# Crop spraying drone, 10 litres

**Who needs it and why**
- Spray contractors and farm co-operatives treat rice and small fields where a tractor sinks or flattens the crop.
- A crew of two works from a pick-up, refills many times a day and does its own repairs.

**Goals**
- Carry 10 litres (10 kg) of spray liquid per flight.
- Treat a strip at least 4 m wide and deliver at least 1.4 litres a minute.
- Hover for 10 minutes at full load with 20% of the charge left.
- Give at least 1.75 times the full weight in thrust, for gusts.
- Fly programmed lanes by satellite and compass, with the compass usable at full current.

**Limits**
- 14 kg with batteries, without liquid.
- Below 25 kg at take-off, the limit of its weight class.
- 44.4 V nominal, to suit the trade's chargers; 3 kW in loaded hover.
- Packed for the road, it stands on its own feet within 850 x 850 mm and 900 mm of height.
- Packing, refilling and changing batteries need no tools.

**Field conditions**
- Sun, dust, drifting pesticide and splashes from rinsing.
- Landings with a full tank on uneven ground at up to 1 m/s.

**Volume and cost**
- 300 a year.
- Cost aim: 3,500 US dollars each, batteries included.
- Tooling must pay for itself within the first year's machines.

## Design

## What 10 litres asks of the rotors

The brief allows 14 kg empty and 10 kg of liquid. My own mass estimate comes to 16.0 kg: 15.6 kg of parts and some 0.4 kg of leads and hoses. So I size for 26.0 kg, or 255 N. Each of four rotors then lifts 64 N in hover.

Six smaller rotors could survive a stopped motor. They also mean half as many motors, controllers and folds again, which works against the cost aim. The price of four is that the machine falls if one stops. So the flight controller keeps it inside a programmed fence, at most 5 m up and no faster than 6 m/s. A fall from there takes 1 s and carries it 6 m, a stop at 3 m/s² takes 6 m, and I allow 3 m for the satellite fix. That makes 15 m. The rotors still turning can drive a tumbling machine further, so the fence stands 30 m from people, and the crew keeps that distance until the rotors stand still. Whether the buyer accepts this hazard or pays for six rotors has still to be asked.

Slosh, arm leads and both mass limits must be settled before the machine's release. The denser packs and lighter fittings that the mass calls for aren't in the model that follows yet.

Hover power at a given thrust falls as the propeller grows. With 30-inch propellers I expect 3 kW. With 24-inch ones it would rise by 30/24 to about 3.75 kW, over the limit. The rotors stand on a 1,300 mm diagonal, so neighbours are 919 mm apart and their 762 mm discs clear each other by 157 mm.

Each motor drives its propeller directly. Hover needs about 2.1 N m at 2,800 rpm, and the motor is rated for 2.6 N m. Full thrust, estimated at 125 N, needs 4.2 N m; at 0.095 N m per ampere, 45 A gives 4.3 N m. That is for seconds only. Two 6901 bearings carry a hollow 12 mm shaft, and a circlip under the lower one takes the thrust.

## Liquid in the middle, electronics above it

Two side tanks would leave the centre free, but they must empty evenly: one litre of difference at 200 mm already rolls the machine with 2 N m. One tank under the centre box avoids that. Its lower part slopes to a central outlet, and its filler neck stands 316 mm behind the centre, clear of the box, so refilling means opening one cap.

The tank is rotomoulded HDPE, 2.5 mm thick. A blow mould would cost too much for 300 a year. The threaded filler neck and spout are turned and spin-welded on.

## A box that carries four arms

Full thrust puts 125 N x 0.41 m = 51 N m on each arm's fold. A milled corner bracket passes it into two 1.5 mm plates, 61.5 mm apart between their middles. Its screws lie 454 mm from the rotor, so each plate takes up to 125 N x 454 / 61.5 = 920 N. The deck is pressed and the floor is pulled. Posts tie the two together, also at nose and tail, because the thin deck could buckle.

Both plates are routed from carbon sheet. In 6061-T6 they would be cheaper but 0.3 kg heavier, and the mass target is missed as it is. Glass outer plies, resin on the cut edges and nylon rings round the leg posts keep the carbon off the aluminium.

Carbon sheet can be less stiff than aluminium, so the deck has to be checked for buckling. Each of its sides takes 920 N x cos 45° = 650 N. The weakest strip is 97 mm wide, with posts 122 mm apart. Even if it were only hinged there, sheet of 45 GPa would hold π² x 45,000 x 27.3 / 122² = 810 N. The walls are routed phenolic laminate.

The arms are 30 x 27 mm carbon tubes. Where they leave the socket, the stress is 125 N x 352 mm / 912 mm³ = 48 MPa. A glass outer ply keeps the carbon off the aluminium that grips it, and a rivet at each end sets the rotor upright.

## Folding for the pick-up

Arms that fold sideways would lie along the box. The fold pins are only 339 mm apart, though, and each rotor is 410 mm from its pin, so every motor's mount would run into the next fold. The arms therefore fold down, by 76 degrees, just clear of the legs.

This also suits flight: thrust presses the socket's back against its bracket, and the latch holds only the arm's weight and its jolt on landing. Disc springs, set to 1.8 kN, first have to bend the socket's cheeks in, which leaves about 1.5 kN on two friction linings. That gives 2 x 0.35 x 1,500 N x 6.6 mm = 6.9 N m against an estimated 5.3 N m of arm weight, so a dry arm stays where it is let go. Wet and worn linings have to be tested; if they slip, the springs must be stronger.

The propeller blades fold back along the arms. The spray booms fold up to plumb and are locked at either end by a cone-pointed thumb screw.

## Spraying between the discs

Nozzles under the motors would need liquid lines through the same folds as the power leads. Two carbon booms carry four nozzles instead, 302 and 835 mm from the centre line. They lie in the gap between the front and rear discs.

Each nozzle passes 0.39 litres a minute at 3 bar, 1.56 in all. The bought diaphragm pump reaches 3.5 bar. It hangs under a folded 5052 plate between the skids. Loops in the nozzle hoses give the length that the boom folds take up.

## Legs past the tank

The skids are 18 x 1 mm aluminium tube, bent in T4, welded and then aged to T6 as one frame. An M6 bolt joins each leg to the box through a bush in the tank, so the plastic isn't in the clamped path. A hollow post carries the leg's moment on up to the deck. With the whole machine on one skid, each leg top sees 127 N x 57 mm = 7 N m sideways; I allow three times that for a hard landing. At that load, with the rotors' lift gone, a stop from 1 m/s takes at least 1² / (2 x 2 x 9.81) = 0.025 m of give in legs and ground. The legs' share isn't worked out yet; if they are too stiff, they need softer feet.

## Current at the nose, compass at the tail

Two six-cell 16 Ah packs in series give 44.4 V, in lifts of 1.9 kg each. They sit in a well in the deck under hook-and-loop straps. The link between them is a pull-out key with a 175 A fuse in the front wall: pulling it stops everything. Full thrust draws 4 x 45 = 180 A, which this fuse must stand for seconds.

The power board, its plugs and the key are all in the nose. The satellite receiver with the compass stands in the tail, 90 mm above the deck, under an ABS canopy that lets its signals through. Sleeved leads run through rubber bushes in each fold, with slack in the box. Each speed controller lies inside its motor mount, against the metal cover.

## Making 300 a year

Brackets, sockets, mounts and clamps are milled from 6061-T6, which needs no dies. The canopy is thermoformed. Only the nozzle holder, at 1,200 a year, gets an injection mould. Stators, magnet rings, controllers, blades, pump, nozzles and fittings are bought.

## Building and repairing it

The welded skids come first, then pump and booms, then the tank. The box floor with its brackets is bolted through the tank to the legs. Board, modules and walls follow. The arms are pinned on and their leads plugged in while the box is open. Then come deck, latches, compass, batteries, canopy and propellers; the fuse key goes in last. A damaged arm comes off at one hinge screw, but its leads are plugged in under the deck, so the box has to be opened first.

## Check against the brief

- **10 litres:** met in volume as drawn, with 10.4 litres to the roof of the filler's duct; the first mouldings must be measured. Missed in flight until the mass comes down.
- **4 m strip:** to be tested in the rotors' wash.
- **1.4 litres a minute:** to be tested; the nozzles are rated for 1.56.
- **10 minutes' hover:** to be tested; 16 Ah x 44.4 V x 0.8 / 3 kW = 11.4 minutes.
- **Thrust, 1.75 times weight:** to be tested; 4 x 125 / 255 = 1.96.
- **Programmed lanes, and compass at full current:** to be tested; I estimate a disturbance of 5 µT against the earth's 50.
- **14 kg empty:** missed, at an estimated 16.0 kg. 2 kg must come out: 1 kg through packs with denser cells (710 Wh at 250 Wh/kg weigh 2.8 kg, not 3.8) and 1 kg through lighter milled fittings, which now weigh some 3 kg. The packs' 180 A, the fittings' strength and the price of both have to be checked.
- **Below 25 kg at take-off:** missed with a full tank, at 26.0 kg; the whole of that cut brings it to 24 kg. Until then even 9 litres give 25.0 kg, so the fill must be less, and set from the weighed machine.
- **44.4 V:** met. **3 kW in hover:** to be tested.
- **Packed size:** met; about 730 x 730 mm against 850 x 850, and 785 mm high at the boom tips against 900.
- **No tools:** met; latches, thumb screws, straps, plugs and a screw cap.
- **Splashes and dust:** to be tested. The box is drained, not sealed, and the motors are vented.
- **Sun and pesticide:** not shown. The plastics need UV-stable grades, and they and the seals must be tested in the sprays used.
- **Landing at 1 m/s:** not shown; the legs' give must be worked out, then tested with a full tank.
- **Cost and tooling:** not costed; parts, labour and moulds must be priced before release. Four rotors, milled fittings and the rotomoulded tank serve them; carbon plates and denser packs work against them.

Two more trade-offs remain. The arms have no fuses of their own, because one blown fuse would bring the machine down. Their leads must then outlast the main fuse in a short; that has to be tested, and thicker leads would add mass. The tank has no baffles, so the flight controller must cope with the slosh of a part-filled tank. It is set to stop at no more than 3 m/s². Such stops at half fill must be tested; if they upset it, gentler ones must be programmed. At 1.5 m/s² a stop takes 12 m, for which the fence's 30 m leave room. Baffles can't go in through the filler; moulded in, they would be harder to rinse and take up the 0.4 litres to spare.

design.py (build123d, millimetres) builds the pieces and their assembly, and ends with product, the parts list, where each made piece names the folder of its shop programs. Its other words: bodies: what moves as one, the first standing still; joins: how the copies of a body hold; joints: a tree, each at 0 in the pose drawn; stops: copies that meet at the end of a range; springs: their two ends; cables: drawn only; order: each copy with the way it comes from, and how far; show: about six seconds of the product at work; carries: the load of its use; yearly: how many are made in a year; spec: the ratings, loads, sizes and flows of such a product; drives: what moves each axis; tools: tool points with their payload; balances: it walks, flies, swims or balances. Part 1 of 4:

FILE: design.py
"""Four-rotor crop sprayer, 10 litres. x runs toward the tail, y along the booms."""
import functools
import math

from build123d import *


UP = (Align.CENTER, Align.CENTER, Align.MIN)
DOWN = (Align.CENTER, Align.CENTER, Align.MAX)
SIDES = (-1, 1)
CLEAR = {3: 3.4, 4: 4.5, 5: 5.5, 6: 6.6}  # clearance holes, ISO 273 medium
PITCH = {3: 0.5, 4: 0.7, 5: 0.8, 6: 1}
LEAD_IN, EDGE_BREAK = 0.5, 0.3
PIN_PLAY = 0.03  # of a ground pin in a reamed hole


def sin(degrees):
    return math.sin(math.radians(degrees))


def cos(degrees):
    return math.cos(math.radians(degrees))


def tan(degrees):
    return math.tan(math.radians(degrees))


def corners(x, y):
    return [(a * x, b * y) for a in SIDES for b in SIDES]


def polar(radius, angles):
    return [(radius * cos(a), radius * sin(a)) for a in angles]


# Centre box
BOX_HALF = 176  # to the outside of the walls
BOX_Z = 457
BOX_INSIDE = 60
PLATE_T = 1.5
WALL_T = 1.5
WALL_HALF = 146
DECK_HALF = 177
FLOOR_Z = BOX_Z + PLATE_T
ROOF_Z = FLOOR_Z + BOX_INSIDE
DECK_Z = ROOF_Z + PLATE_T
HATCH, WELL_CORNER = (143, 50), 7  # reach and half width of the deck's notch for the battery plugs
TRIM_T, TRIM_LEG, PACK_PLAY = 1.5, (5, 1), 0.5  # a rubber channel round the deck's opening locates the packs and keeps water out
FLOOR_WINDOW, FLOOR_WINDOWS = (78, 58), corners(45, 37)  # under the battery pad
DRAINS, DRAIN_D = corners(160, 88), 6
LATCH_NOTCH = (187, 27.4)  # where it begins, and its width
POST_D = 8
POST_THREAD = 9
CANOPY_POSTS = corners(61, 98)
WALL_POST = 10  # square
WALL_POST_THREAD = 7
WALL_POST_X = 70  # beside the tank's bolts, to lead the legs' load into the walls
WALL_POSTS = [(k * WALL_POST_X, s * (BOX_HALF - WALL_T - WALL_POST / 2)) for k in (0, -1, 1) for s in SIDES]
FRONT_POST_Y = 31  # two posts carry the fuse's socket and tie the deck's nose to the floor
FRONT_POSTS = [(WALL_T + WALL_POST / 2 - BOX_HALF, s * FRONT_POST_Y) for s in SIDES]
LEG_POST_D, LEG_POST_BORE, LEG_POST_FLOOR, LEG_POST_HOLE = 16, 13, 4, 16.2  # carries each leg's moment up to the deck
LEG_RING_D, LEG_RING_HOLE = 20, 20.1  # a nylon ring keeps the deck's carbon off that post
STUD_Z = 504
AERIAL_X, AERIAL_Z, AERIAL_HOLE = 25, 491, 6.5
AERIAL_OUT, AERIAL_DROP, AERIAL_D = 34, 75, 10
CORD_X, CORD_Z, CORD_D, CORD_HOLE = 40, 467, 5, (10, 9)  # the pump's cable, and its bush's hole with two flats
LIGHT = (58, 15, 3)
LIGHT_Z = 468
LIGHT_HOLE = 11  # behind the light, to pass its plug

# Corner bracket; its origin is the bottom of the face that the arm stops on
ARM_ANGLES = (45, 135, 225, 315)
ARM_NAMES = ("rear right", "front right", "front left", "rear left")
FACE_R = 227
FACE_HALF = (BOX_HALF - WALL_T) / cos(45) - FACE_R
FLANK = 15
BRACKET_DEPTH = 43
BRACKET_HALF = FACE_HALF + 6
BRACKET_FLANGE = 5
BRACKET_SLOT, BRACKET_WEB, BRACKET_POCKET, BRACKET_NOTCH = 19, 4, 33, 28
BRACKET_RELIEF, BRACKET_RELIEF_X = (54, 26), 11
WINDOW, WINDOW_Z = 26, 40  # for the arm's leads
LEAD_BORE, WINDOW_FLANGE, SOCKET_BUSH_L = 20, 29, 15  # of the rubber bushes on both sides of the fold
BRACKET_SCREWS = [(x, s * 20.5) for x in (-37, -25) for s in SIDES]
FLANK_SCREW, FLANK_SCREW_Z, FLANK_THREAD = 10, (10, 50), 7.5
WALL_SCREW_X = (FACE_R - FACE_HALF) * cos(45) - FLANK_SCREW
TONGUE_W, TONGUE_H = 21, 15
HINGE_R, HINGE_Z, HINGE_D = 240, 466, 6
HINGE_WASHER, HINGE_PLAY = (6.4, 18, 1.6), 0.1  # friction lining on both sides of the tongue
# Two packs of three disc springs press the linings with 1.5 kN: 6.9 N m of friction against 5.3 N m of the arm's weight.
DISC, DISC_NEST, DISC_FREE, DISC_FITTED = (6.2, 12.5, 0.7), 3, 4.8, 4.4  # DIN 2093 A
ARM_FOLD = 76  # the arm then hangs just clear of the leg

# Arm socket; its origin is on the tube's axis, in the face that stops on the bracket
ARM_Z = 501
ARM_D, ARM_BORE = 30, 27
SOCKET_L, SOCKET_W, SOCKET_TOP, SOCKET_ROUND = 71, 35, 17.5, 15
SOCKET_UNDER = 18
GUSSET = [(9, -45, 8), (SOCKET_L, -23)]
CHEEK_GAP, CHEEK_SLOT = TONGUE_W + 2 * HINGE_WASHER[2] + HINGE_PLAY, 38
CHEEK_POCKET = [(4, -8, 2.5), (20, -27, 2.5), (56, -8, 2.5)]
CHEEK_POCKET_DEPTH = 2.5
SEAM_X, SEAM_DEPTH = 61, 0.5  # sets off the collar at the outer end
GRIP = 55  # of the tube, at both ends
RIVET_D, RIVET_HOLE, RIVET_HEAD, RIVET_BULB = 4, 4.1, (8.4, 1.4), 5.8  # one in the middle of each grip sets the rotor upright
SLIT = 1.5
SLIT_SAW, SLIT_END = 80, (35, -53)  # the saw, and where its centre stops
PINCH_X, PINCH_Z, PINCH_SINK = (47, 61), -20, 4.5
LIP_T, LIP_Z, LIP_W = 6.5, 528.5, 18

# Latch; its origin is its pivot
LATCH_R, LATCH_Z, LATCH_W = 212, 526.5, 16
LATCH_TAIL, LATCH_NOSE, LATCH_TOP, LATCH_BOSS = 30, 32, 12.5, 5.5
LATCH_UNDER, LATCH_TOE = 2.5, (7, 11)  # the toe stops it on the bracket, clear of the lip
HOOK_X = FACE_R + LIP_T + 0.2 - LATCH_R
LATCH_PIN_D, LATCH_PIN_L = 4, 26
EAR_L, EAR_GAP = 12, 16.6
SPRING_R, SPRING_D, SPRING_WIRE, SPRING_FREE, SPRING_COILS = 193, 8, 0.7, 27, 7
SPRING_SEAT_D, SPRING_SINK, SPRING_LIFT = 9, 3, 5
SPRING_Z = ROOF_Z - SPRING_SINK
SPRING_L = LATCH_Z + LATCH_UNDER + SPRING_LIFT - SPRING_Z
LATCH_OPEN = math.degrees(math.atan2(LATCH_UNDER, LATCH_TAIL) + math.asin((LATCH_Z - DECK_Z) / math.hypot(LATCH_TAIL, LATCH_UNDER)))

# Motor mount; its origin is where the rotor's axis meets the tube's
ROTOR_R = 650
MOUNT_W, MOUNT_TOP, MOUNT_UNDER, MOUNT_TIP, MOUNT_BULGE = 44, 21, 15, 48, 61
TUBE_END = -57
SADDLE_END = TUBE_END - GRIP
SADDLE_UNDER, SADDLE_TOP = 6, SOCKET_TOP
CAP_GAP, CAP_UNDER = 0.5, 17
CAP_SCREWS = [(TUBE_END - GRIP / 2 + k * 19, s * 18) for k in (-1, 0, 1) for s in SIDES]
CAP_SCREW_SEAT, CAP_SCREW_SINK = 4, 6
BAY_FROM, BAY_TO, BAY_WALL, BAY_ROOF = -50, 41, 2, 3  # for the speed controller
BAY_NOSE = 23  # between the cover's outer screws
WIRE_SLOT, WIRE_SLOT_TOP = 23, 9
COVER_T = 1.5
COVER_SCREWS = [(x, s * 16) for x in (TUBE_END + 4, MOUNT_TIP - 4) for s in SIDES]
COVER_THREAD = 8
MOTOR_SCREWS = corners(19, 14)
PHASE_X, PHASE_HOLE, PHASE_BORE = -28, 11, 8
ESC, ESC_X = (72, 34, 18), 0
PHASE_PLUG, PHASE_PLUG_X, PHASE_PINS = (20, 21, 8), 26, 6.5  # at the far end, so that the leads let the cover down
TUBE_FROM = FACE_R + SOCKET_L - GRIP
ARM_L = ROTOR_R + TUBE_END - TUBE_FROM

# Motor, size 8518; heights are from the top of the mount
BASE_FOOT_D, BASE_D, BASE_T = 72, 80, 7
PILOT_D, PILOT_L = 30, 2
HUB_D, HUB_STEP_D, HUB_TOP, HUB_BORE = 30, 34, 36, 21
BASE_VENT_R, BASE_SPOKE = (20, 34), 9
BEARING = (12, 24, 6)  # 6901
BEARING_RING, BEARING_SEAT = 15.8, BEARING[1] - 0.01  # K7
BEARING_Z = (-PILOT_L, HUB_TOP - BEARING[2])
STATOR_D, STACK, STACK_Z, SLOTS, COIL_END = 85, 18, 14, 24, 3
STATOR_YOKE, TOOTH_W, TOOTH_SHOE, COIL_W, STATOR_SPOKES = (28, 31), 3.4, 1.2, 2.2, 6
BAND_D, BAND_BORE, BAND_Z, BAND_TOP = 96, 92, 9, 38
MAGNETS, MAGNET_W, AIR_GAP = 28, 7.6, 0.5
BELL_D, BELL_TOP_D, BELL_RIM, BELL_TOP = 94, 72, 43, 48
BELL_SPIGOT, BELL_BORE, BELL_CEILING = 4, 88, 39
BELL_VENTS, BELL_VENT_R, BELL_SPOKE, BELL_VENT_CORNER = 6, (21, 42), 7, 4.5
SHAFT_HEAD, SHAFT_END, SHAFT_BORE, PRESS = (16, 3), -5, 8.5, 0.04
CLIP_GROOVE, CLIP_SLOT, CLIP_T = 11.5, 1.1, 1  # DIN 471
SPACER_D, SPACER_BORE = 16, 12.2

# Propeller, 30 x 9 inch
PROP_R, PROP_PITCH = 381, 229
PIVOT_X = 33
YOKE_W, YOKE_D, YOKE_T, YOKE_H = 24, 40, 6, 15
YOKE_SCREWS = polar(15.5, (45, 135, 225, 315))
NUT_SLOT, NUT_ROOF = (10.2, 17), 6  # keeps the blade bolt's locknut from turning
BLADE_WASHER = (8.4, 16, 1.6)
ROOT_W, ROOT_T, ROOT_L, ROOT_HOLE = 24, 6, 24, 8
SHOULDER_L, SHOULDER_SINK = 16, 3.2  # the blade bolt's ground shoulder ends 0.4 short of its seat, so the locknut sets the friction
BLADE_Z = BELL_TOP + YOKE_H + BLADE_WASHER[2]
HUB_PLATE_Z = BLADE_Z + ROOT_T + BLADE_WASHER[2]
HUB_PLATE_T, HUB_PLATE_WAIST = 4, 16
BLADE = [(52, 22, 5.4, 0), (66, 28, 6, 0.3), (85, 42, 6.4, 0.75), (110, 55, 6.4, 1), (145, 61, 6, 1), (190, 59, 5.2, 1), (240, 53, 4.4, 1),
         (290, 44, 3.6, 1), (335, 33, 2.8, 1), (365, 22, 2.2, 1), (PROP_R, 10, 1.4, 1)]  # radius, chord, thickness, share of the pitch angle
BLADE_SWING = (-143.5, 151.5)  # of a left-turning blade, from the yoke round to the hub plate
ROTOR_POSE = (37, 85, 62, 10)
ROTOR_HAND = (-1, 1, -1, 1)  # 1 turns left, seen from above

# Canopy; its origin is on the deck
CANOPY_T, CANOPY_SHEET, CANOPY_DRAFT = 1.6, 3, 5
CANOPY_STANDOFF, CANOPY_GAP = 10, 0.4
CANOPY_STUD, PILLAR_THREAD = 8, 5.5  # of the pillars under it
PLINTH_H, PLINTH_EDGE, CROWN_ROOT, CROWN_EDGE = CANOPY_STANDOFF + CANOPY_T, 4, 2, 13
PLINTH = [(176, 70, 14), (134, 112, 14), (-134, 112, 14), (-176, 70, 14)]
CROWN = [(168, 50, 28), (112, 86, 60), (-30, 86, 250), (-112, 70, 90), (-169, 42, 28)]
RIDGE = [(-190, 31), (-112, 83, 60), (-60, 93, 120), (62, 93, 25), (92, 116, 25), (190, 119)]
VENT_Z, VENT_H, VENT_DEPTH = (31, 45, 59, 73), 5, 6

# Tank; its origin is the middle of its top
TANK_Z = 454
TANK_L, TANK_W, TANK_CORNER, TANK_SIDE, TANK_H, TANK_T = 350, 340, 30, 102, 188, 2.5
TANK_EDGE, RECESS_EDGE, SUMP, SUMP_CORNER = 8, 3, 84, 24
DUCT_ROOT = 2
LEDGE = 28
LEG_GROOVE, END_GROOVE = (34, 30), (30, 23)  # width, depth
END_GROOVE_Y, END_LEDGE = 66, 27
END_BOLTS = corners(161, END_GROOVE_Y)  # their heads lie under the ledges of the end grooves
END_HOLE, END_SPACER, END_WASHER = 8, (4.3, 6, BOX_Z - TANK_Z + END_LEDGE), (4.3, 12, 1)
SIDE_RECESS, SIDE_PANEL, END_PANEL = (176, 6), (66, 12), (130, 6)  # width, depth
DISH, DISH_X, DISH_EDGE = (128, 250, 15), 80, 7  # two stiffen the top
BUSH_HOLE = 15
NECK_X, NECK_D, NECK_UNDER = 316, 66, 39
DUCT = [(160, -72, -42, 58), (NECK_X, -37, -18, 48)]  # x, bottom, top, width; the tank fills to its roof, 10.4 litres
NECK_HOLE, NECK_BORE = 50, 44
NECK_THREAD, NECK_PITCH, NECK_STEP, NECK_TOP = 60, 3, 17, 5  # M60 x 3
FILLER_D, FILLER_H, FILLER_T = 70, 15, 2.5
STRAINER, STRAINER_RIM = (42, 26), (47.5, 1)  # a basket that lifts out of the filler neck
SPOUT_D, SPOUT_PITCH, SPOUT_L, SPOUT_HOLE, SPOUT_BORE = 30, 2, 12, 22, 18  # M30 x 2
GASKET_FREE, GASKET_T = 2.5, 2
OUTLET_Z = TANK_Z - TANK_H - SPOUT_L - GASKET_T
OUTLET_DROP, OUTLET_REACH = 11, 30

# Skids
LEG_X, LEG_Y, LEG_D, LEG_WALL = 61, 155, 18, 1
LEG_TOP = TANK_Z - LEDGE
KNEE_Z, LEAN, SPREAD, ARCH = 335, 10, 40.5, 8
BEND_R, ARCH_R = 54, 1300
RAIL_D, RAIL_Z, CROSS_Z = 15, 129, 221
WRAP_Z, WRAP_T = 110, 0.2  # clear guard tape on the loops, below the rails
RAIL_WALL, TUBE_VENT = 1.5, 3
SLEEVE_D, SLEEVE_L, SLEEVE_HOLE = 8, 17, 8.1  # welded into the cross tubes, so that the bolts don't crush them
PLUG_FLANGE, PLUG_L, PLUG_D = (24, 3), 20, LEG_D - 2 * LEG_WALL - 0.2
BUSH_D, BUSH_BORE, BUSH_FLANGE, BUSH_RIM = 14, 9, 25, 1  # as strong in bending as the leg
BUSH_L = BOX_Z - LEG_TOP
TANK_PAD = 3  # sponge, squeezed to 2 between bush and tank


def on_leg(z):
    """The middle of the rear right leg at a height below the knee."""
    run = (KNEE_Z - z) / cos(LEAN)
    return Vector(LEG_X + run * tan(SPREAD), LEG_Y + run * sin(LEAN), z)


LEG_WAY = (on_leg(0) - on_leg(KNEE_Z)).normalized()
RAIL_END, CROSS_END = on_leg(RAIL_Z), on_leg(CROSS_Z)

# Pump and its plate
TRAY_L, TRAY_W, TRAY_T, TRAY_LIP, TRAY_LIP_L, TRAY_BEND = 344, 96, 1.5, 14, 296, 1.5
TRAY_END_W, TRAY_CORNER = 80, 6
TRAY_Z = CROSS_Z + SLEEVE_L / 2
TRAY_BOLT_Y = 28
TRAY_SLOT, TRAY_SLOT_X = (112, 24), 20  # the outlet drops into it to leave its thread
TRAY_WINDOW, TRAY_WINDOW_X = (56, 56), 114
PUMP_Z, PUMP_D, PUMP_HEAD = 177, 58, 62
PUMP_X = (-94, -70, -18, 66)  # valve cap, head, motor, end
PUMP_FEET = [(x, s * 28) for x in (-4, 52) for s in SIDES]
PORT_X, PORT_Y = -50, 44
PUMP_FLANGE, PUMP_TIES = 10, corners(24, 24)
BRANCH_D, BRANCH_L, BRANCH_Y, TIE_INSET = 12, 44, 96, 8  # the plug of pump and level sensor, tied to the rear cross tube
BRANCH_X = CROSS_END.X - (RAIL_D + BRANCH_D) / 2

# Booms; the joint's origin is on the rail's axis, x along the boom, z square to it
BOOM_RISE, BOOM_FOLD = 16, 74
BOOM_D, BOOM_WALL, BOOM_DROP, BOOM_FROM, BOOM_TO = 22, 1, 26, -34, 670
CLAMP_W, CLAMP_HALF, CLAMP_GAP, CLAMP_CAP, CLAMP_THREAD = 15.8, 12, 0.6, 11, 9
BOOM_PIVOT, BOOM_PIN_HOLE = (24, -2), 5.1
LOCK_R, LOCK_ANGLE, LOCK_BOSS = 14, 62, 6
LOCK_D, LOCK_L, LOCK_TIP = 6, 10, 1.5  # a thumb screw with a 90 degree point
LOCK_HOLE, LOCK_BIAS = 2.5, 0.2  # each of its seats lies a little beyond the stop
LOCK_SEAT = LOCK_D + 2 * LOCK_BIAS
KNUCKLE_W, KNUCKLE_GAP, KNUCKLE_NOSE, SPINE_UNDER = 28, 18, 37, -19
RINGS, RING_W, RING_EAR, RING_SCREW_DROP = (BOOM_FROM, 8), 10, (12, 22), 17
NOZZLES_AT = (103, 657)
HOSE_HOLES, HOSE_HOLE_D = (160, 596), 14
EYELET = (10, 18, 1.5)  # grommet in each of those holes: bore, flange, its thickness
HOLDER_D, HOLDER_L, HOLDER_EAR, HOLDER_SCREW_Z, HOLDER_BOSS = 28, 22, (9, 22), 17.5, (16, 21)
HOLDER_BOSS_X, HOLDER_SLIT, HOLDER_DRAFT = -2, 3, 1
NOZZLE_SWIVEL = 4  # under the holder
INSERT_D = 8  # hole for an M6 heat-set insert of 8.7 over its knurl
NOZZLE_STUD, NOZZLE_STEM, NOZZLE_INLET = (6, 8), (16, 22), (20, 7)  # diameter or reach, length or drop
NOZZLE_CAP = (31, 11, 20)  # diameter, its top below the holder, height
TEE_AT, TEE_ARM = (10, -76, PUMP_Z), 21
SPLITTERS = {-1: ((-24, -52, 106), (0, -3, -10)), 1: ((66, 58, 70), (-9, 11, -4))}  # inlet and way of the flow; they hang on their hoses
SPLITTER_L, SPLITTER_PITCH, COLLAR_L = 36, 12, 3
HOSE_SLACK = [(28, (-72, -62, 42), (-71, -100, 86)), (33, (-79, -65, 32), (-53, -108, 72)),  # straight run from the splitter, and two corners of a loop
              (56, (-25, 128, 49), (-40, 105, 85)), (57, (-19, 129, 33), (-44, 92, 74))]  # that gives the 60 to 70 which the boom's fold takes up
MAIN_HOSE, NOZZLE_HOSE, HOSE_LOOP = 8, 6, 52
HOSE_WALL, HOSE_BEND, HOSE_GRIP = 1.25, 20, 12
PLUG_RIB = 0.2  # by which ribs and collets stand into what they grip
COLLET = MAIN_HOSE - 2 * PLUG_RIB

# Supply and avionics
PACK, PACK_Y, PAD_T = (193, 77, 66), 39.5, 3
STRAP_W, STRAP_T, STRAP_END = 20, 2, 7  # their eyelets lie under the canopy's pillars
STANDOFF, PILLAR, PILLAR_STUD = 10, 40, 6
# All that carries the main current lies in the nose, the compass in the tail.
BOARD, BOARD_CORNER, BOARD_X = (64, 116, 1.6), 4, -131
BOARD_HOLES = corners(27, 53)
BOARD_Z = FLOOR_Z + STANDOFF
BOARD_TOP = BOARD_Z + BOARD[2]
SOCKET_PLATE_Z, SOCKET_PLATE_T = BOARD_TOP + PILLAR, 2
MAIN_PLUG, MAIN_POLES, MAIN_KEY = (20, 42, 28), 20, 5  # two poles, and two cut corners for a key
MAIN_SOCKET_H, MAIN_NOSE, MAIN_TAIL, MAIN_FLANGE = 12, (16, 38, 10), 6, 5
MAIN_GRIP = 0.02
MAIN_WINDOW = (MAIN_NOSE[0] + 1, MAIN_NOSE[1] + 1)
BATTERY_SOCKETS, BATTERY_SCREWS = [(3, s * 23) for s in SIDES], [(s * 14, 0) for s in SIDES]
MAIN_PADS = [(x, y + math.copysign(MAIN_POLES / 2, y)) for x, y in BATTERY_SOCKETS]  # minus, plus
ARM_PLUGS = [(-11, 58), (11, 58), (11, -58), (-11, -58)]
SMALL_PLUGS = [(22, 27), (22, -27)]  # pump, avionics
MAIN_HOLE, XT60_HOLE, XT60_REACH, XT30_HOLE, XT30_PINS = 4.8, 2.7, 15.5, 1.8, 5
XT60, XT30, XT60_PINS = (16, 34, 8.5), (5.2, 10.2, 16), 7.2
FUSE, FUSE_Z = (20, 50, 30), 484
LEAD_Z = 574  # where the packs' leads run
CONTROL_PLATE, CONTROL_X = (62, 84), 136
CONTROL_HOLES = corners(25, 36)
CONTROLLER, SIGNAL_PLUG = (40, 56, 16), (6, 9, 7)
POWER_MODULE, MODULE, MODULE_X, MODULE_Y = (48, 36, 14), (40, 28, 12), 26, 143
MAST_X, MAST_Y, MAST_H, BRIDGE_W = 138, 48, 90, 14
MAST_STUD, MAST_RUN_OUT, TOMMY_D, TOMMY_Z = 8, 1.2, 3, 70  # its stud goes through the deck into a post, and is tightened with a pin
MAST_POSTS = [(MAST_X, s * MAST_Y) for s in SIDES]
SIGNAL_PLUGS = [(CONTROL_X + 9 * k - 13, s * 21) for s in SIDES for k in range(4)] + [(MAST_X, 0)]
GNSS, GNSS_SCREWS, GNSS_THREAD = (32, 14), [(0, 10), (0, -10)], 6  # two screws set the compass's heading
DECK_GROMMET = (12, 16, 21, 2)  # bore, hole, flange, its thickness; it passes the satellite receiver's plug
GROMMET_SKIN, GNSS_LEAD = 0.8, 3  # the pierced skin closes round the lead and keeps splashes off the flight controller


def outline(points):
    """A polygon whose corners (x, y, radius) are rounded."""
    with BuildSketch() as shape:
        flat = [p[:2] for p in points]
        turn = sum(a[0] * b[1] - a[1] * b[0] for a, b in zip(flat, flat[1:] + flat[:1]))
        Polygon(*(flat if turn > 0 else flat[::-1]), align=None)
        for p in points:
            if len(p) > 2:
                fillet(shape.vertices().sort_by_distance((p[0], p[1], 0))[0], p[2])
    return shape.sketch


def both_sides(half):
    """Half an outline, closed by its mirror image in y."""
    return half + [(p[0], -p[1], *p[2:]) for p in reversed(half)]


def turned(points):
    """A half section (radius, z), ready to revolve about z."""
    return Plane.XZ * outline(points)


def on_arms(points):
    """Points given along one arm, on all four."""
    return [(x * cos(a) - y * sin(a), x * sin(a) + y * cos(a)) for a in ARM_ANGLES for x, y in points]


def bends(points, radii):
    """Where a run through these corners enters and leaves each bend: (place, heading), the two ends included."""
    points = [Vector(p) for p in points]
    ways = [(b - a).normalized() for a, b in zip(points, points[1:])]
    marks = [(points[0], ways[0])]
    for corner, before, after, radius in zip(points[1:], ways, ways[1:], radii):
        back = radius * tan(before.get_angle(after) / 2)
        marks += [(corner - before * back, before), (corner + after * back, after)]
    return marks + [(points[-1], ways[-1])]


# Centre box

PLATE_SCREWS = on_arms([(FACE_R + x, y) for x, y in BRACKET_SCREWS])
BOARD_POSTS = [(BOARD_X + x, y) for x, y in BOARD_HOLES]
CONTROL_POSTS = [(CONTROL_X + x, y) for x, y in CONTROL_HOLES]
STRAP_Y = PACK_Y + PACK[1] / 2
PACK_Z = FLOOR_Z + PAD_T
PACK_TOP = PACK_Z + PACK[2]


def make_bottom_plate():
    side = 2 * (BOX_HALF - WALL_T) - 0.4
    with BuildPart() as plate:
        with BuildSketch():
            Rectangle(side, side)
            Rectangle(2 * FACE_R - 1, 2 * FACE_R - 1, rotation=45, mode=Mode.INTERSECT)
            for places, d in ((PLATE_SCREWS + END_BOLTS, 4), (corners(LEG_X, LEG_Y), 6),
                              (CANOPY_POSTS + MAST_POSTS + WALL_POSTS + FRONT_POSTS + BOARD_POSTS + CONTROL_POSTS, 3)):
                with Locations(*places):
                    Circle(CLEAR[d] / 2, mode=Mode.SUBTRACT)
            with Locations(*DRAINS):
                Circle(DRAIN_D / 2, mode=Mode.SUBTRACT)
            with Locations(*FLOOR_WINDOWS):
                RectangleRounded(*FLOOR_WINDOW, 10, mode=Mode.SUBTRACT)
        extrude(amount=PLATE_T)
    return plate.part


def deck_opening(grow=0):
    """The well for the packs, with the notch for their plugs."""
    room = TRIM_T + PACK_PLAY + grow
    x, y, reach, half, corner = PACK[0] / 2 + room, STRAP_Y + room, HATCH[0] + grow, HATCH[1] + grow, WELL_CORNER + grow
    return outline(both_sides([(x, y, corner), (-x, y, corner), (-x, half, WELL_CORNER - grow), (-reach, half, corner)]))


def make_deck():
    with BuildPart() as deck:
        with BuildSketch():
            Rectangle(2 * DECK_HALF, 2 * DECK_HALF)
            Rectangle(2 * FACE_R - 1, 2 * FACE_R - 1, rotation=45, mode=Mode.INTERSECT)
            add(deck_opening(), mode=Mode.SUBTRACT)
            with Locations((MAST_X, 0)):
                Circle(DECK_GROMMET[1] / 2, mode=Mode.SUBTRACT)
            with Locations(*corners(LEG_X, LEG_Y)):
                Circle(LEG_RING_HOLE / 2, mode=Mode.SUBTRACT)
            with PolarLocations(LATCH_NOTCH[0], 4, ARM_ANGLES[0]):
                RectangleRounded(60, LATCH_NOTCH[1], 4, align=(Align.MIN, Align.CENTER), mode=Mode.SUBTRACT)
            for places, d in ((PLATE_SCREWS, 4), (CANOPY_POSTS + MAST_POSTS + WALL_POSTS + FRONT_POSTS, 3)):
                with Locations(*places):
                    Circle(CLEAR[d] / 2, mode=Mode.SUBTRACT)
        extrude(amount=PLATE_T)
    return deck.part


def flatted(d, flats):
    with BuildSketch() as shape:
        Circle(d / 2)
        Rectangle(2 * d, flats, mode=Mode.INTERSECT)
    return shape.sketch


WALL_SCREWS = [(s * WALL_SCREW_X, FLOOR_Z + z) for s in SIDES for z in FLANK_SCREW_Z]
POST_HOLES = [(k * WALL_POST_X, STUD_Z, CLEAR[4]) for k in (0, -1, 1)]


def wall(holes, cord=False, fuse=False):
    """A wall seen from outside, its inner face on z = 0; holes are (x, height above the ground, diameter)."""
    with BuildPart() as sheet:
        with BuildSketch():
            RectangleRounded(2 * WALL_HALF, ROOF_Z - BOX_Z - 0.2, 1, align=(Align.CENTER, Align.MIN))
            for x, z, d in holes + [(x, z, CLEAR[3]) for x, z in WALL_SCREWS]:
                with Locations((x, z - BOX_Z)):
                    Circle(d / 2, mode=Mode.SUBTRACT)
            if cord:
                with Locations((-CORD_X, CORD_Z - BOX_Z)):
                    add(flatted(*CORD_HOLE), mode=Mode.SUBTRACT)
            if fuse:
                with Locations((0, FUSE_Z - BOX_Z)):
                    RectangleRounded(*MAIN_WINDOW, 2, rotation=90, mode=Mode.SUBTRACT)
        extrude(amount=WALL_T)
    return sheet.part


def make_left_wall():
    return wall([*POST_HOLES, (AERIAL_X, AERIAL_Z, AERIAL_HOLE)])


def make_right_wall():
    return wall([*POST_HOLES, (-AERIAL_X, AERIAL_Z, AERIAL_HOLE)], cord=True)


def make_front_wall():
    return wall([(s * FRONT_POST_Y, FUSE_Z, CLEAR[4]) for s in SIDES], fuse=True)


def make_rear_wall():
    return wall([(0, LIGHT_Z, LIGHT_HOLE)])


def make_post():
    with BuildPart() as post:
        Cylinder(POST_D / 2, BOX_INSIDE, align=UP)
        chamfer(post.edges().filter_by(GeomType.CIRCLE), EDGE_BREAK)
        with Locations(Plane.XY.offset(BOX_INSIDE), Plane.YX):
            Hole(1.5, POST_THREAD)
    return post.part


def square_post(screw_z):
    with BuildPart() as post:
        Box(WALL_POST, WALL_POST, BOX_INSIDE, align=UP)
        with Locations(Plane.XY.offset(BOX_INSIDE), Plane.YX):
            Hole(1.5, WALL_POST_THREAD)
        with Locations(Pos(0, 0, screw_z - FLOOR_Z) * Rot(90, 0, 0)):
            Hole(2)
    return post.part


def make_wall_post():
    return square_post(STUD_Z)


def make_front_post():
    return square_post(FUSE_Z)


def make_leg_post():
    length = DECK_Z - FLOOR_Z
    with BuildPart() as post:
        Cylinder(LEG_POST_D / 2, length, align=UP)
        chamfer(post.edges().group_by(Axis.Z)[-1], EDGE_BREAK)
        with Locations((0, 0, length)):
            CounterBoreHole(CLEAR[6] / 2, LEG_POST_BORE / 2, length - LEG_POST_FLOOR)
    return post.part


# Arm joint

FLANK_HOLES = [Plane((-FLANK_SCREW * cos(45), s * (FACE_HALF + FLANK_SCREW * cos(45)), z), z_dir=(1, s, 0)) for s in SIDES for z in FLANK_SCREW_Z]
HINGE_X = HINGE_R - FACE_R
BRACKET_PLAN = both_sides([(0, FACE_HALF), (-FLANK, FACE_HALF + FLANK, 1), (-2 * FLANK - FACE_HALF + BRACKET_HALF, BRACKET_HALF, 10.5), (-BRACKET_DEPTH, BRACKET_HALF, 4)])


def tongue_side():
    """The tongue from the side; the socket's belly lands on its nose when the arm is folded."""
    reach, z = ARM_Z - SOCKET_UNDER - HINGE_Z, HINGE_Z - FLOOR_Z
    nose = (HINGE_X + reach * sin(ARM_FOLD), z + reach * cos(ARM_FOLD))
    return [(0, 0), (nose[0] + nose[1] / tan(ARM_FOLD), 0), nose, (nose[0] - 8, TONGUE_H), (0, TONGUE_H)]


def make_corner_bracket():
    with BuildPart() as bracket:
        extrude(outline(BRACKET_PLAN), BOX_INSIDE)
        extrude(Plane.XZ * outline(tongue_side()), TONGUE_W / 2, both=True)
        with BuildSketch(Plane.XY.offset(BOX_INSIDE)):  # ears of the latch
            with Locations((LATCH_R - FACE_R, 0)):
                RectangleRounded(EAR_L, LATCH_PIN_L, 1.5)
                Rectangle(2 * EAR_L, EAR_GAP, mode=Mode.SUBTRACT)
        extrude(amount=LATCH_Z + LATCH_BOSS - ROOF_Z)
        inside = BOX_INSIDE - 2 * BRACKET_FLANGE
        with BuildSketch(Plane.YZ.offset(-BRACKET_SLOT)):
            with Locations((0, BOX_INSIDE / 2)):
                Rectangle(4 * BRACKET_HALF, inside)
        extrude(amount=-BRACKET_DEPTH, mode=Mode.SUBTRACT)
        with BuildSketch(Plane.YZ.offset(-BRACKET_WEB)):
            with Locations((0, BOX_INSIDE / 2)):
                RectangleRounded(BRACKET_POCKET, inside, 6.5)
        extrude(amount=-BRACKET_SLOT, mode=Mode.SUBTRACT)
        with BuildSketch(Plane.YZ.offset(-BRACKET_RELIEF_X)):
            with Locations((0, BOX_INSIDE / 2)):
                RectangleRounded(*BRACKET_RELIEF, 6.5)
        extrude(amount=-BRACKET_SLOT, mode=Mode.SUBTRACT)
        with BuildSketch(Plane.YZ):
            with Locations((0, WINDOW_Z)):
                Circle(WINDOW / 2)
        extrude(amount=-BRACKET_WEB, mode=Mode.SUBTRACT)
        with BuildSketch():
            with Locations((-BRACKET_DEPTH, 0)):
                RectangleRounded(2 * (BRACKET_DEPTH - BRACKET_SLOT) - 2, BRACKET_NOTCH, 6.5)
        extrude(amount=BRACKET_FLANGE, mode=Mode.SUBTRACT)
        with Locations(*BRACKET_SCREWS):
            Hole(2)
        with Locations(*FLANK_HOLES):
            Hole(1.5, FLANK_THREAD)
        with Locations((SPRING_R - FACE_R, 0, BOX_INSIDE)):
            Hole(SPRING_SEAT_D / 2, SPRING_SINK)
        with Locations(Pos(HINGE_X, -TONGUE_W / 2, HINGE_Z - FLOOR_Z) * Rot(90, 0, 0)):
            CounterSinkHole(HINGE_D / 2, HINGE_D / 2 + LEAD_IN, TONGUE_W, 90)
        with Locations(Pos(LATCH_R - FACE_R, LATCH_PIN_L / 2, LATCH_Z - FLOOR_Z) * Rot(-90, 0, 0)):
            CounterSinkHole(LATCH_PIN_D / 2, LATCH_PIN_D / 2 + EDGE_BREAK, LATCH_PIN_L, 90)
    return bracket.part


def socket_barrel(inset=0):
    half, top, corner = SOCKET_W / 2 - inset, SOCKET_TOP - inset, SOCKET_ROUND - inset
    return outline([(-half, -60), (half, -60), (half, top, corner), (-half, top, corner)])


def make_arm_socket():
    half, lip, pivot = SOCKET_W / 2, LIP_Z - ARM_Z, HINGE_Z - ARM_Z
    with BuildPart() as socket:
        extrude(Plane.XZ * outline([(0, lip), (0, pivot), *GUSSET, (SOCKET_L, lip)]), half, both=True)
        for x, length, inset in ((LIP_T, SOCKET_L, 0), (SEAM_X, SLIT, SEAM_DEPTH)):
            with BuildSketch(Plane.YZ.offset(x)):
                Rectangle(60, 80)
                add(socket_barrel(inset), mode=Mode.SUBTRACT)
            extrude(amount=length, mode=Mode.SUBTRACT)
        for s in SIDES:  # the collar narrows to the lip that the latch hooks over
            extrude(Plane.YZ * outline([(s * half, SOCKET_TOP), (s * half, lip), (s * LIP_W / 2, lip)]), LIP_T, mode=Mode.SUBTRACT)
        with BuildSketch(Plane.XY.offset(-SOCKET_UNDER)):
            RectangleRounded(2 * CHEEK_SLOT, CHEEK_GAP, 5.5)
        extrude(amount=-40, mode=Mode.SUBTRACT)
        with Locations(Plane.YZ.offset(SOCKET_L)):
            CounterSinkHole(ARM_D / 2, ARM_D / 2 + LEAD_IN, GRIP, 90)
            Hole(ARM_BORE / 2)
        with BuildSketch(Plane.XZ):
            with Locations((SLIT_END[0] + SOCKET_L / 2, SLIT_END[1])):
                SlotCenterToCenter(SOCKET_L, SLIT_SAW)
        extrude(amount=SLIT / 2, both=True, mode=Mode.SUBTRACT)
        for s in SIDES:
            extrude(Plane.XZ.offset(s * half) * outline(CHEEK_POCKET), -s * CHEEK_POCKET_DEPTH, mode=Mode.SUBTRACT)
        with Locations(Pos(HINGE_X, -half, pivot) * Rot(90, 0, 0)):
            CounterSinkHole(HINGE_D / 2, HINGE_D / 2 + EDGE_BREAK, SOCKET_W, 90)
        with Locations(*[Pos(x, -half, PINCH_Z) * Rot(90, 0, 0) for x in PINCH_X]):
            Hole(2)
            CounterBoreHole(CLEAR[4] / 2, 4, PINCH_SINK, half)
        with Locations((SOCKET_L - GRIP / 2, 0, SOCKET_TOP)):
            Hole(RIVET_HOLE / 2, SOCKET_TOP)
    return socket.part


def make_latch():
    under, toe = LATCH_UNDER, [(x, ROOF_Z - LATCH_Z) for x in LATCH_TOE]
    side = [(-LATCH_TAIL, under), (-LATCH_BOSS, under, 3.5), (-LATCH_BOSS, -LATCH_BOSS, 4), *toe, (LATCH_TOE[1], under, 3.5),
            (HOOK_X, under), (HOOK_X, -under), (HOOK_X + 2.3, -under), (LATCH_NOSE, 5.5), (LATCH_NOSE, LATCH_TOP, 3), (-LATCH_TAIL, LATCH_TOP, 3)]
    with BuildPart() as latch:
        extrude(Plane.XZ * outline(side), LATCH_W / 2, both=True)
        with Locations(Rot(90, 0, 0)):
            Hole(LATCH_PIN_D / 2)
        with Locations((SPRING_R - LATCH_R, 0, under)):
            Cylinder(SPRING_SEAT_D / 2, SPRING_LIFT, align=UP, mode=Mode.SUBTRACT)
    return latch.part


def make_latch_spring():
    return ring(SPRING_D - 2 * SPRING_WIRE, SPRING_D, SPRING_L)


def make_arm_tube():
    """Its two rivet holes lie in one line, toward -x."""
    with BuildPart() as tube:
        add(ring(ARM_BORE, ARM_D, ARM_L))
        with Locations(*[Pos(-ARM_D / 2, 0, z) * Rot(0, -90, 0) for z in (GRIP / 2, ARM_L - GRIP / 2)]):
            Hole(RIVET_HOLE / 2, ARM_D / 2)
    return tube.part


# Motor mount

def mount_plan(start):
    with BuildSketch() as plan:
        with Locations((start, 0)):
            Rectangle(MOUNT_TIP - start, MOUNT_W, align=(Align.MIN, Align.CENTER))
        fillet(plan.vertices().group_by(Axis.X)[-1], 4)
        Circle(MOUNT_BULGE / 2)
        fillet([v for v in plan.vertices() if abs(v.X) < MOUNT_BULGE / 2 and abs(abs(v.Y) - MOUNT_W / 2) < 0.01], 6.5)
    return plan.sketch


def make_motor_mount():
    half = MOUNT_W / 2
    with BuildPart() as mount:
        extrude(Plane.XY.offset(-MOUNT_UNDER) * mount_plan(SADDLE_END), MOUNT_UNDER + MOUNT_TOP)
        with BuildSketch(Plane.YZ.offset(TUBE_END)):  # the saddle
            Rectangle(2 * MOUNT_W, 2 * MOUNT_W)
            add(outline([(-half, -SADDLE_UNDER), (half, -SADDLE_UNDER), (half, SADDLE_TOP, SADDLE_TOP), (-half, SADDLE_TOP, SADDLE_TOP)]), mode=Mode.SUBTRACT)
            Circle(ARM_D / 2)
            Rectangle(ARM_D, ARM_D, align=(Align.CENTER, Align.MAX))
        extrude(amount=-GRIP, mode=Mode.SUBTRACT)
        with BuildSketch(Plane.XY.offset(MOUNT_TOP - BAY_ROOF)):
            with Locations(((BAY_FROM + BAY_TO) / 2, 0)):
                RectangleRounded(BAY_TO - BAY_FROM, MOUNT_W - 2 * BAY_WALL, 6.5)
            Circle(MOUNT_BULGE / 2 - BAY_WALL)
            RectangleRounded(MOUNT_TIP - BAY_WALL, BAY_NOSE, 6.5, align=(Align.MIN, Align.CENTER))
        extrude(amount=-40, mode=Mode.SUBTRACT)
        with Locations((TUBE_END, 0, WIRE_SLOT_TOP)):
            Box(20, WIRE_SLOT, 40, align=DOWN, mode=Mode.SUBTRACT)
        with Locations((0, 0, MOUNT_TOP)):
            CounterSinkHole(PILOT_D / 2, PILOT_D / 2 + LEAD_IN, BAY_ROOF, 90)
        with Locations((PHASE_X, 0)):
            Hole(PHASE_HOLE / 2)
        with Locations(*MOTOR_SCREWS):
            Hole(CLEAR[4] / 2)
        with BuildSketch(Plane.XY.offset(CAP_SCREW_SEAT)):  # the screws' seats, open to the side
            with Locations(*[(x, y + math.copysign(CAP_SCREW_SINK / 2, y)) for x, y in CAP_SCREWS]):
                SlotCenterToCenter(CAP_SCREW_SINK, CAP_SCREW_SINK, rotation=90)
        extrude(amount=SADDLE_TOP, mode=Mode.SUBTRACT)
        with Locations(*CAP_SCREWS):
            Hole(CLEAR[3] / 2)
        with Locations(*[Pos(x, y, -MOUNT_UNDER) * Rot(180, 0, 0) for x, y in COVER_SCREWS]):
            Hole(1.5, COVER_THREAD)
        with Locations((TUBE_END - GRIP / 2, 0, SADDLE_TOP)):
            Hole(RIVET_HOLE / 2, SADDLE_TOP)
    return mount.part


def make_mount_cap():
    with BuildPart() as cap:
        with BuildSketch(Plane.YZ.offset(TUBE_END - CAP_GAP)):
            with Locations((0, -SADDLE_UNDER - CAP_GAP)):
                Rectangle(MOUNT_W, CAP_UNDER - SADDLE_UNDER - CAP_GAP, align=(Align.CENTER, Align.MAX))
            Circle(ARM_D / 2, mode=Mode.SUBTRACT)
        extrude(amount=CAP_GAP - GRIP)
        fillet(cap.edges().filter_by(Axis.Z), 2)
        with Locations(*CAP_SCREWS):
            Hole(1.5)
    return cap.part


def make_mount_cover():
    with BuildPart() as cover:
        with BuildSketch():
            add(mount_plan(TUBE_END + CAP_GAP))
            with Locations(*COVER_SCREWS):
                Circle(CLEAR[3] / 2, mode=Mode.SUBTRACT)
        extrude(amount=COVER_T)
    return cover.part


# Motor

def base_outside():
    pilot, hub = PILOT_D / 2 - 0.02, HUB_D / 2 - 0.02
    return [(pilot - LEAD_IN, -PILOT_L), (pilot, LEAD_IN - PILOT_L), (pilot, 0), (BASE_FOOT_D / 2, 0), (BASE_D / 2, BASE_T - 2), (BASE_D / 2, BASE_T),
            (HUB_STEP_D / 2, BASE_T), (HUB_STEP_D / 2, STACK_Z), (hub, STACK_Z), (hub, HUB_TOP - LEAD_IN), (hub - LEAD_IN, HUB_TOP)]


def base_vents():
    """Between the screws' spokes, except where the phase leads pass."""
    with BuildSketch() as vents:
        Circle(BASE_VENT_R[1])
        Circle(BASE_VENT_R[0], mode=Mode.SUBTRACT)
        for x, y in MOTOR_SCREWS[2:]:
            Rectangle(BASE_D, BASE_SPOKE, rotation=math.degrees(math.atan2(y, x)), mode=Mode.SUBTRACT)
        add(vents.faces().sort_by(Axis.X)[0], mode=Mode.SUBTRACT)
        fillet(vents.vertices(), BELL_VENT_CORNER)
    return vents.sketch


def make_motor_base():
    seat, low, high = BEARING_SEAT / 2, BEARING_Z[0] + BEARING[2], BEARING_Z[1]
    bore = [(seat + LEAD_IN, HUB_TOP), (seat, HUB_TOP - LEAD_IN), (seat, high), (HUB_BORE / 2, high), (HUB_BORE / 2, low), (seat, low),
            (seat, LEAD_IN - PILOT_L), (seat + LEAD_IN, -PILOT_L)]
    with BuildPart() as base:
        revolve(turned(base_outside() + bore), Axis.Z)
        extrude(base_vents(), BASE_T, mode=Mode.SUBTRACT)
        for places, d in ((MOTOR_SCREWS, 4), ([(PHASE_X, 0)], PHASE_HOLE)):
            with Locations(*places):
                Hole(d / 2)
    return base.part


def make_stator():
    (inner, root), tip = STATOR_YOKE, STATOR_D / 2 - TOOTH_SHOE
    with BuildPart() as stator:
        with BuildSketch(Plane.XY.offset(STACK_Z)):
            Circle(STATOR_D / 2)
            Circle(tip, mode=Mode.SUBTRACT)
            with PolarLocations(tip, SLOTS, 180 / SLOTS):
                Rectangle(4, 2.4, mode=Mode.SUBTRACT)
            Circle(root)
            Circle(inner, mode=Mode.SUBTRACT)
            with PolarLocations((root + tip) / 2, SLOTS):
                Rectangle(tip - root + 1, TOOTH_W)
            Circle(HUB_STEP_D / 2)  # an aluminium spider carries the laminations
            with PolarLocations((inner + HUB_STEP_D / 2) / 2, STATOR_SPOKES):
                Rectangle(inner - HUB_STEP_D / 2 + 1, 2.5)
            Circle(HUB_D / 2, mode=Mode.SUBTRACT)
        extrude(amount=STACK)
        with BuildSketch(Plane.XY.offset(STACK_Z - COIL_END)):  # a coil on each tooth
            with PolarLocations((root + tip) / 2, SLOTS):
                Rectangle(tip - root - 1.4, TOOTH_W + 2 * COIL_W)
        extrude(amount=STACK + 2 * COIL_END)
        with Locations((PHASE_X, 0, STACK_Z)):  # the three phases' terminals
            Cylinder(PHASE_BORE / 2, COIL_END, align=DOWN)
    return stator.part


def make_magnet_ring():
    with BuildPart() as band:
        with BuildSketch(Plane.XY.offset(BAND_Z)):
            Circle(BAND_D / 2)
            Circle(BAND_BORE / 2, mode=Mode.SUBTRACT)
        extrude(amount=BAND_TOP - BAND_Z)
        chamfer(band.edges().filter_by(GeomType.CIRCLE).group_by(SortBy.RADIUS)[-1], 0.8)
        with BuildSketch(Plane.XY.offset(STACK_Z)):
            with PolarLocations(STATOR_D / 2 + AIR_GAP, MAGNETS):
                Rectangle(3.5, MAGNET_W, align=(Align.MIN, Align.CENTER))
        extrude(amount=STACK)
    return band.part


def bell_outside():
    spigot, foot = BAND_BORE / 2 - 0.02, BAND_TOP - BELL_SPIGOT
    return [(spigot - LEAD_IN, foot), (spigot, foot + LEAD_IN), (spigot, BAND_TOP), (BELL_D / 2, BAND_TOP), (BELL_D / 2, BELL_RIM), (BELL_TOP_D / 2, BELL_TOP)]


def bell_vents():
    with BuildSketch() as vents:
        Circle(BELL_VENT_R[1])
        Circle(BELL_VENT_R[0], mode=Mode.SUBTRACT)
        with PolarLocations(BELL_VENT_R[1] / 2, BELL_VENTS):
            Rectangle(BELL_VENT_R[1] + 2, BELL_SPOKE, mode=Mode.SUBTRACT)
        fillet(vents.vertices(), BELL_VENT_CORNER)
    return vents.sketch


def make_bell():
    bore = BEARING[0] / 2
    inside = [(bore + LEAD_IN, BELL_TOP), (bore, BELL_TOP - LEAD_IN), (bore, BELL_CEILING), (BELL_BORE / 2, BELL_CEILING), (BELL_BORE / 2, BAND_TOP - BELL_SPIGOT)]
    with BuildPart() as bell:
        revolve(turned(bell_outside() + inside), Axis.Z)
        extrude(bell_vents(), BELL_TOP, mode=Mode.SUBTRACT)
        with Locations(*YOKE_SCREWS):
            Hole(1.5)
    return bell.part


def shaft_outside():
    """From the tip up: circlip groove, bearing seats, press seat of the bell, and the head that centres the hub."""
    r, head, top = BEARING[0] / 2, SHAFT_HEAD[0] / 2 - 0.02, BELL_TOP + SHAFT_HEAD[1]
    groove = BEARING_Z[0] - CLIP_SLOT
    return [(r - LEAD_IN, SHAFT_END), (r, SHAFT_END + LEAD_IN), (r, groove), (CLIP_GROOVE / 2, groove), (CLIP_GROOVE / 2, BEARING_Z[0]), (r, BEARING_Z[0]),
            (r, BELL_CEILING), (r + PRESS / 2, BELL_CEILING + LEAD_IN), (r + PRESS / 2, BELL_TOP), (head, BELL_TOP), (head, top - LEAD_IN), (head - LEAD_IN, top)]


def make_motor_shaft():
    with BuildPart() as shaft:
        revolve(turned([(SHAFT_BORE / 2, SHAFT_END), *shaft_outside(), (SHAFT_BORE / 2, BELL_TOP + SHAFT_HEAD[1])]), Axis.Z)
    return shaft.part


def make_bell_spacer():
    return ring(SPACER_BORE, SPACER_D, BELL_CEILING - HUB_TOP)


# Propeller

def make_hub_yoke():
    with BuildPart() as yoke:
        with BuildSketch() as plan:
            SlotCenterToCenter(2 * PIVOT_X, YOKE_W)
            Circle(YOKE_D / 2)
            fillet([v for v in plan.vertices() if abs(v.X) < YOKE_D / 2 and abs(abs(v.Y) - YOKE_W / 2) < 0.01], 8)
        extrude(amount=YOKE_H)
        with Locations((0, 0, YOKE_T)):
            Box(2 * PIVOT_X - YOKE_W + 4, 2 * YOKE_D, YOKE_H, align=UP, mode=Mode.SUBTRACT)
        with Locations(Plane.YX):
            CounterSinkHole(SHAFT_HEAD[0] / 2, SHAFT_HEAD[0] / 2 + LEAD_IN, YOKE_T, 90)
        with Locations(*YOKE_SCREWS):
            Hole(CLEAR[3] / 2)
        with BuildSketch():
            with GridLocations(2 * PIVOT_X, 0, 2, 1):
                RectangleRounded(*NUT_SLOT, 4.5)
        extrude(amount=YOKE_H - NUT_ROOF, mode=Mode.SUBTRACT)
        with Locations(*[(s * PIVOT_X, 0, YOKE_H) for s in SIDES]):
            CounterBoreHole(CLEAR[6] / 2, ROOT_HOLE / 2, SHOULDER_SINK)
    return yoke.part


def make_hub_plate():
    with BuildPart() as plate:
        with BuildSketch() as plan:
            Rectangle(2 * PIVOT_X, HUB_PLATE_WAIST)
            with GridLocations(2 * PIVOT_X, 0, 2, 1):
                Circle(YOKE_W / 2)
            fillet([v for v in plan.vertices() if abs(abs(v.Y) - HUB_PLATE_WAIST / 2) < 0.01], 20)
            with GridLocations(2 * PIVOT_X, 0, 2, 1):
                Circle(ROOT_HOLE / 2, mode=Mode.SUBTRACT)
        extrude(amount=HUB_PLATE_T)
    return plate.part

def aerofoil(radius, chord, thickness, share, hand):
    """A section of the blade; the leading edge lies toward hand * y."""
    angle = share * math.degrees(math.atan(PROP_PITCH / (2 * math.pi * radius)))
    points = []
    for k in range(16):
        t = 22.5 * k
        along = chord * (cos(t) / 2 - 0.12 * share)
        across = thickness / 2 * sin(t) * (1 + 0.4 * share * cos(t)) + 0.03 * share * chord * sin(t) ** 2
        points.append(Vector(radius - PIVOT_X, hand * (along * cos(angle) - across * sin(angle)), ROOT_T / 2 + along * sin(angle) + across * cos(angle)))
    return Wire([Edge.make_spline(points, periodic=True, parameters=list(range(17)))])


def blade(hand):
    with BuildPart() as wing:
        with BuildSketch() as root:
            Circle(ROOT_W / 2)
            Rectangle(ROOT_L, ROOT_W, align=(Align.MIN, Align.CENTER))
            Circle(ROOT_HOLE / 2, mode=Mode.SUBTRACT)
        extrude(amount=ROOT_T)
        add(Solid.make_loft([aerofoil(*row, hand) for row in BLADE]))
    return wing.part


def make_left_blade():
    return blade(1)


def make_right_blade():
    return blade(-1)


# Canopy

def drafted(half, z, inset, height):
    """A block on an outline given at height z, from just under the deck up, leaning in all round."""
    levels = []
    for level in (-CANOPY_T - 4, height):
        with BuildSketch() as section:
            add(outline(both_sides(half)))
            offset(amount=-inset / cos(CANOPY_DRAFT) - (level - z) * tan(CANOPY_DRAFT))
        levels.append(Pos(0, 0, level) * section.sketch)
    with BuildPart() as block:
        loft(levels, ruled=True)
    return block.part


def top_edges(solid, above):
    """The edges between the leaning sides and the roof."""
    sides = [f for f in solid.faces() if abs(f.normal_at().Z) < 0.2]
    roof = [e for f in solid.faces() if f.normal_at().Z > 0.2 for e in f.edges()]
    return [e for f in sides for e in f.edges() if e.center().Z > above and any(e.is_same(r) for r in roof)]


@functools.cache
def canopy_body(inset):
    """The canopy as a solid, set in from its outside; it runs a little below the deck."""
    with BuildSketch() as ridge:
        add(outline([*RIDGE, (RIDGE[-1][0], -20), (RIDGE[0][0], -20)]))
        if inset:
            offset(amount=-inset)
    with BuildPart() as crown:
        add(drafted(CROWN, PLINTH_H, inset, 125))
        extrude(Plane.XZ * ridge.sketch, 120, both=True, mode=Mode.INTERSECT)
        fillet(top_edges(crown.part, 2 * PLINTH_H), CROWN_EDGE - inset)
    with BuildPart() as body:
        add(drafted(PLINTH, 0, inset, PLINTH_H - inset))
        fillet(body.edges().group_by(Axis.Z)[-1], PLINTH_EDGE - inset)
        add(crown.part)
        shelf = body.faces().filter_by(Plane.XY).sort_by(Axis.Z)[1]
        fillet(shelf.inner_wires()[0].edges(), CROWN_ROOT + inset)
    return body.part


def vent_floor(z):
    return CROWN[0][0] - (z - PLINTH_H) * tan(CANOPY_DRAFT) - VENT_DEPTH


def make_canopy():
    with BuildPart() as canopy:
        add(canopy_body(0))
        add(canopy_body(CANOPY_T), mode=Mode.SUBTRACT)
        split(bisect_by=Plane.XY.offset(CANOPY_GAP))
        with Locations(*[(vent_floor(z), 0, z) for z in VENT_Z]):
            Box(20, 160, VENT_H, align=(Align.MIN, Align.CENTER, Align.MIN), mode=Mode.SUBTRACT)
        with Locations(*CANOPY_POSTS):
            Hole(2)
    return canopy.part


# Tank

def recess(width, depth, top, grow, corner):
    """A cutter for a recess in a wall that faces +x at x = 0, open downward."""
    with BuildPart() as cutter:
        with BuildSketch(Plane.XY.offset(top + grow)):
            with Locations((-depth - grow, 0)):
                RectangleRounded(60, width + 2 * grow, corner + grow, align=(Align.MIN, Align.CENTER))
        extrude(amount=-TANK_H)
        fillet(cutter.edges().group_by(Axis.Z)[-1], 2 + grow)
    return cutter.part


def ridges(solid):
    """The sharp outside edges of a solid."""
    normals = {}
    for face in solid.faces():
        for edge in face.edges():
            normals.setdefault(edge, []).append(face.normal_at(edge @ 0.5))
    return [e for e, n in normals.items() if len(n) == 2 and n[0].get_angle(n[1]) > 8 and not solid.is_inside(e @ 0.5 + (n[0] - n[1]).normalized() * 0.3)]


@functools.cache
def tank_body(t):
    """The tank as a solid, set in from its outside by t."""
    slope = math.degrees(math.atan2(TANK_H - TANK_SIDE, (TANK_L - SUMP) / 2))
    with BuildPart() as neck:
        for x, low, high, width in DUCT:
            with BuildSketch(Plane.YZ.offset(x)):
                with Locations((0, (low + high) / 2)):
                    RectangleRounded(width - 2 * t, high - low - 2 * t, 8 - t)
        loft()
        revolve(Pos(NECK_X, 0) * turned([(0, t - NECK_UNDER), (NECK_D / 2 - t, t - NECK_UNDER, 7 - t),
                                         (NECK_D / 2 - t, -NECK_STEP - t, 4 - t), (0, -NECK_STEP - t)]), Axis((NECK_X, 0, 0), (0, 0, 1)))
    with BuildPart() as body:
        with BuildSketch(Plane.XY.offset(t * tan(45 - slope / 2) - TANK_SIDE)) as girth:
            RectangleRounded(TANK_L - 2 * t, TANK_W - 2 * t, TANK_CORNER - t)
        with BuildSketch(Plane.XY.offset(t - TANK_H)):
            RectangleRounded(SUMP - 2 * t * tan(slope / 2), SUMP - 2 * t * tan(slope / 2), SUMP_CORNER - t * tan(slope / 2))
        loft(ruled=True)
        extrude(girth.sketch, TANK_SIDE - t - t * tan(45 - slope / 2))
        levels = body.edges().group_by(Axis.Z)
        fillet(levels[-1] + levels[-3], TANK_EDGE - t)
        with BuildPart(mode=Mode.SUBTRACT) as dish:
            with BuildSketch(Plane.XY.offset(-DISH[2] - t)):
                with GridLocations(2 * DISH_X, 0, 2, 1):
                    RectangleRounded(DISH[0] + 2 * t, DISH[1] + 2 * t, 30 + t)
            extrude(amount=30)
            fillet(dish.edges().group_by(Axis.Z)[0], DISH_EDGE + t)
        fillet([e for rim in body.faces().sort_by(Axis.Z)[-1].inner_wires() for e in rim.edges()], DISH_EDGE - t)
        for turn in (90, 270):
            face = Rot(0, 0, turn) * Pos(TANK_W / 2, 0)
            add(face * recess(*SIDE_RECESS, -LEDGE, t, 6), mode=Mode.SUBTRACT)
            add(face * recess(*SIDE_PANEL, -LEDGE - 8, t, 8), mode=Mode.SUBTRACT)
            for s in SIDES:
                add(face * Pos(0, s * LEG_X) * recess(*LEG_GROOVE, -LEDGE + 0.5, t, 15), mode=Mode.SUBTRACT)
        for turn in (0, 180):
            face = Rot(0, 0, turn) * Pos(TANK_L / 2, 0)
            add(face * recess(*END_PANEL, DUCT[0][1] - 6, t, 6), mode=Mode.SUBTRACT)
            for s in SIDES:
                add(face * Pos(0, s * END_GROOVE_Y) * recess(*END_GROOVE, -END_LEDGE, t, 10), mode=Mode.SUBTRACT)
        if not t:  # inside, the wall takes up these rounds
            fillet(ridges(body.part), RECESS_EDGE)
        for places, d in ((corners(LEG_X, LEG_Y), BUSH_HOLE), (END_BOLTS, END_HOLE)):
            with Locations(*places):
                Cylinder(d / 2 + t, 2 * LEDGE + 10, mode=Mode.SUBTRACT)
        if t:  # the melt gathers in the inside corners
            fillet(ridges(body.part), 1)
        add(neck.part)
        tail = next(f for f in body.faces().filter_by(Plane.YZ) if f.inner_wires())
        fillet(tail.inner_wires()[0].edges(), DUCT_ROOT + t)
    return body.part


def make_tank():
    with BuildPart() as tank:
        add(tank_body(0))
        add(tank_body(TANK_T), mode=Mode.SUBTRACT)
        with Locations((NECK_X, 0, -NECK_STEP)):
            Hole(NECK_HOLE / 2, 2 * TANK_T)
        with Locations((0, 0, -TANK_H)):
            Hole(SPOUT_HOLE / 2, 2 * TANK_T)
    return tank.part


def weld_fitting(thread, length, hole, bore):
    """A threaded stub that is spin-welded to the tank at z = 0; its spigot sits in the wall's hole."""
    with BuildPart() as fitting:
        Cylinder(thread / 2, length, align=UP)
        chamfer(fitting.edges().group_by(Axis.Z)[-1], 2 * LEAD_IN)
        Cylinder(hole / 2 - 0.1, TANK_T, align=DOWN)
        Hole(bore / 2)
    return fitting.part


NECK, SPOUT = (NECK_THREAD, NECK_STEP - NECK_TOP, NECK_HOLE, NECK_BORE), (SPOUT_D, SPOUT_L, SPOUT_HOLE, SPOUT_BORE)


def make_filler_neck():
    return weld_fitting(*NECK)


def make_tank_spout():
    return weld_fitting(*SPOUT)


def make_tank_bush():
    with BuildPart() as bush:
        Cylinder(BUSH_FLANGE / 2, BUSH_RIM, align=DOWN)
        Cylinder(BUSH_D / 2, BUSH_L, align=DOWN)
        chamfer(bush.edges().group_by(Axis.Z)[0], EDGE_BREAK)
        Hole(BUSH_BORE / 2)
    return bush.part
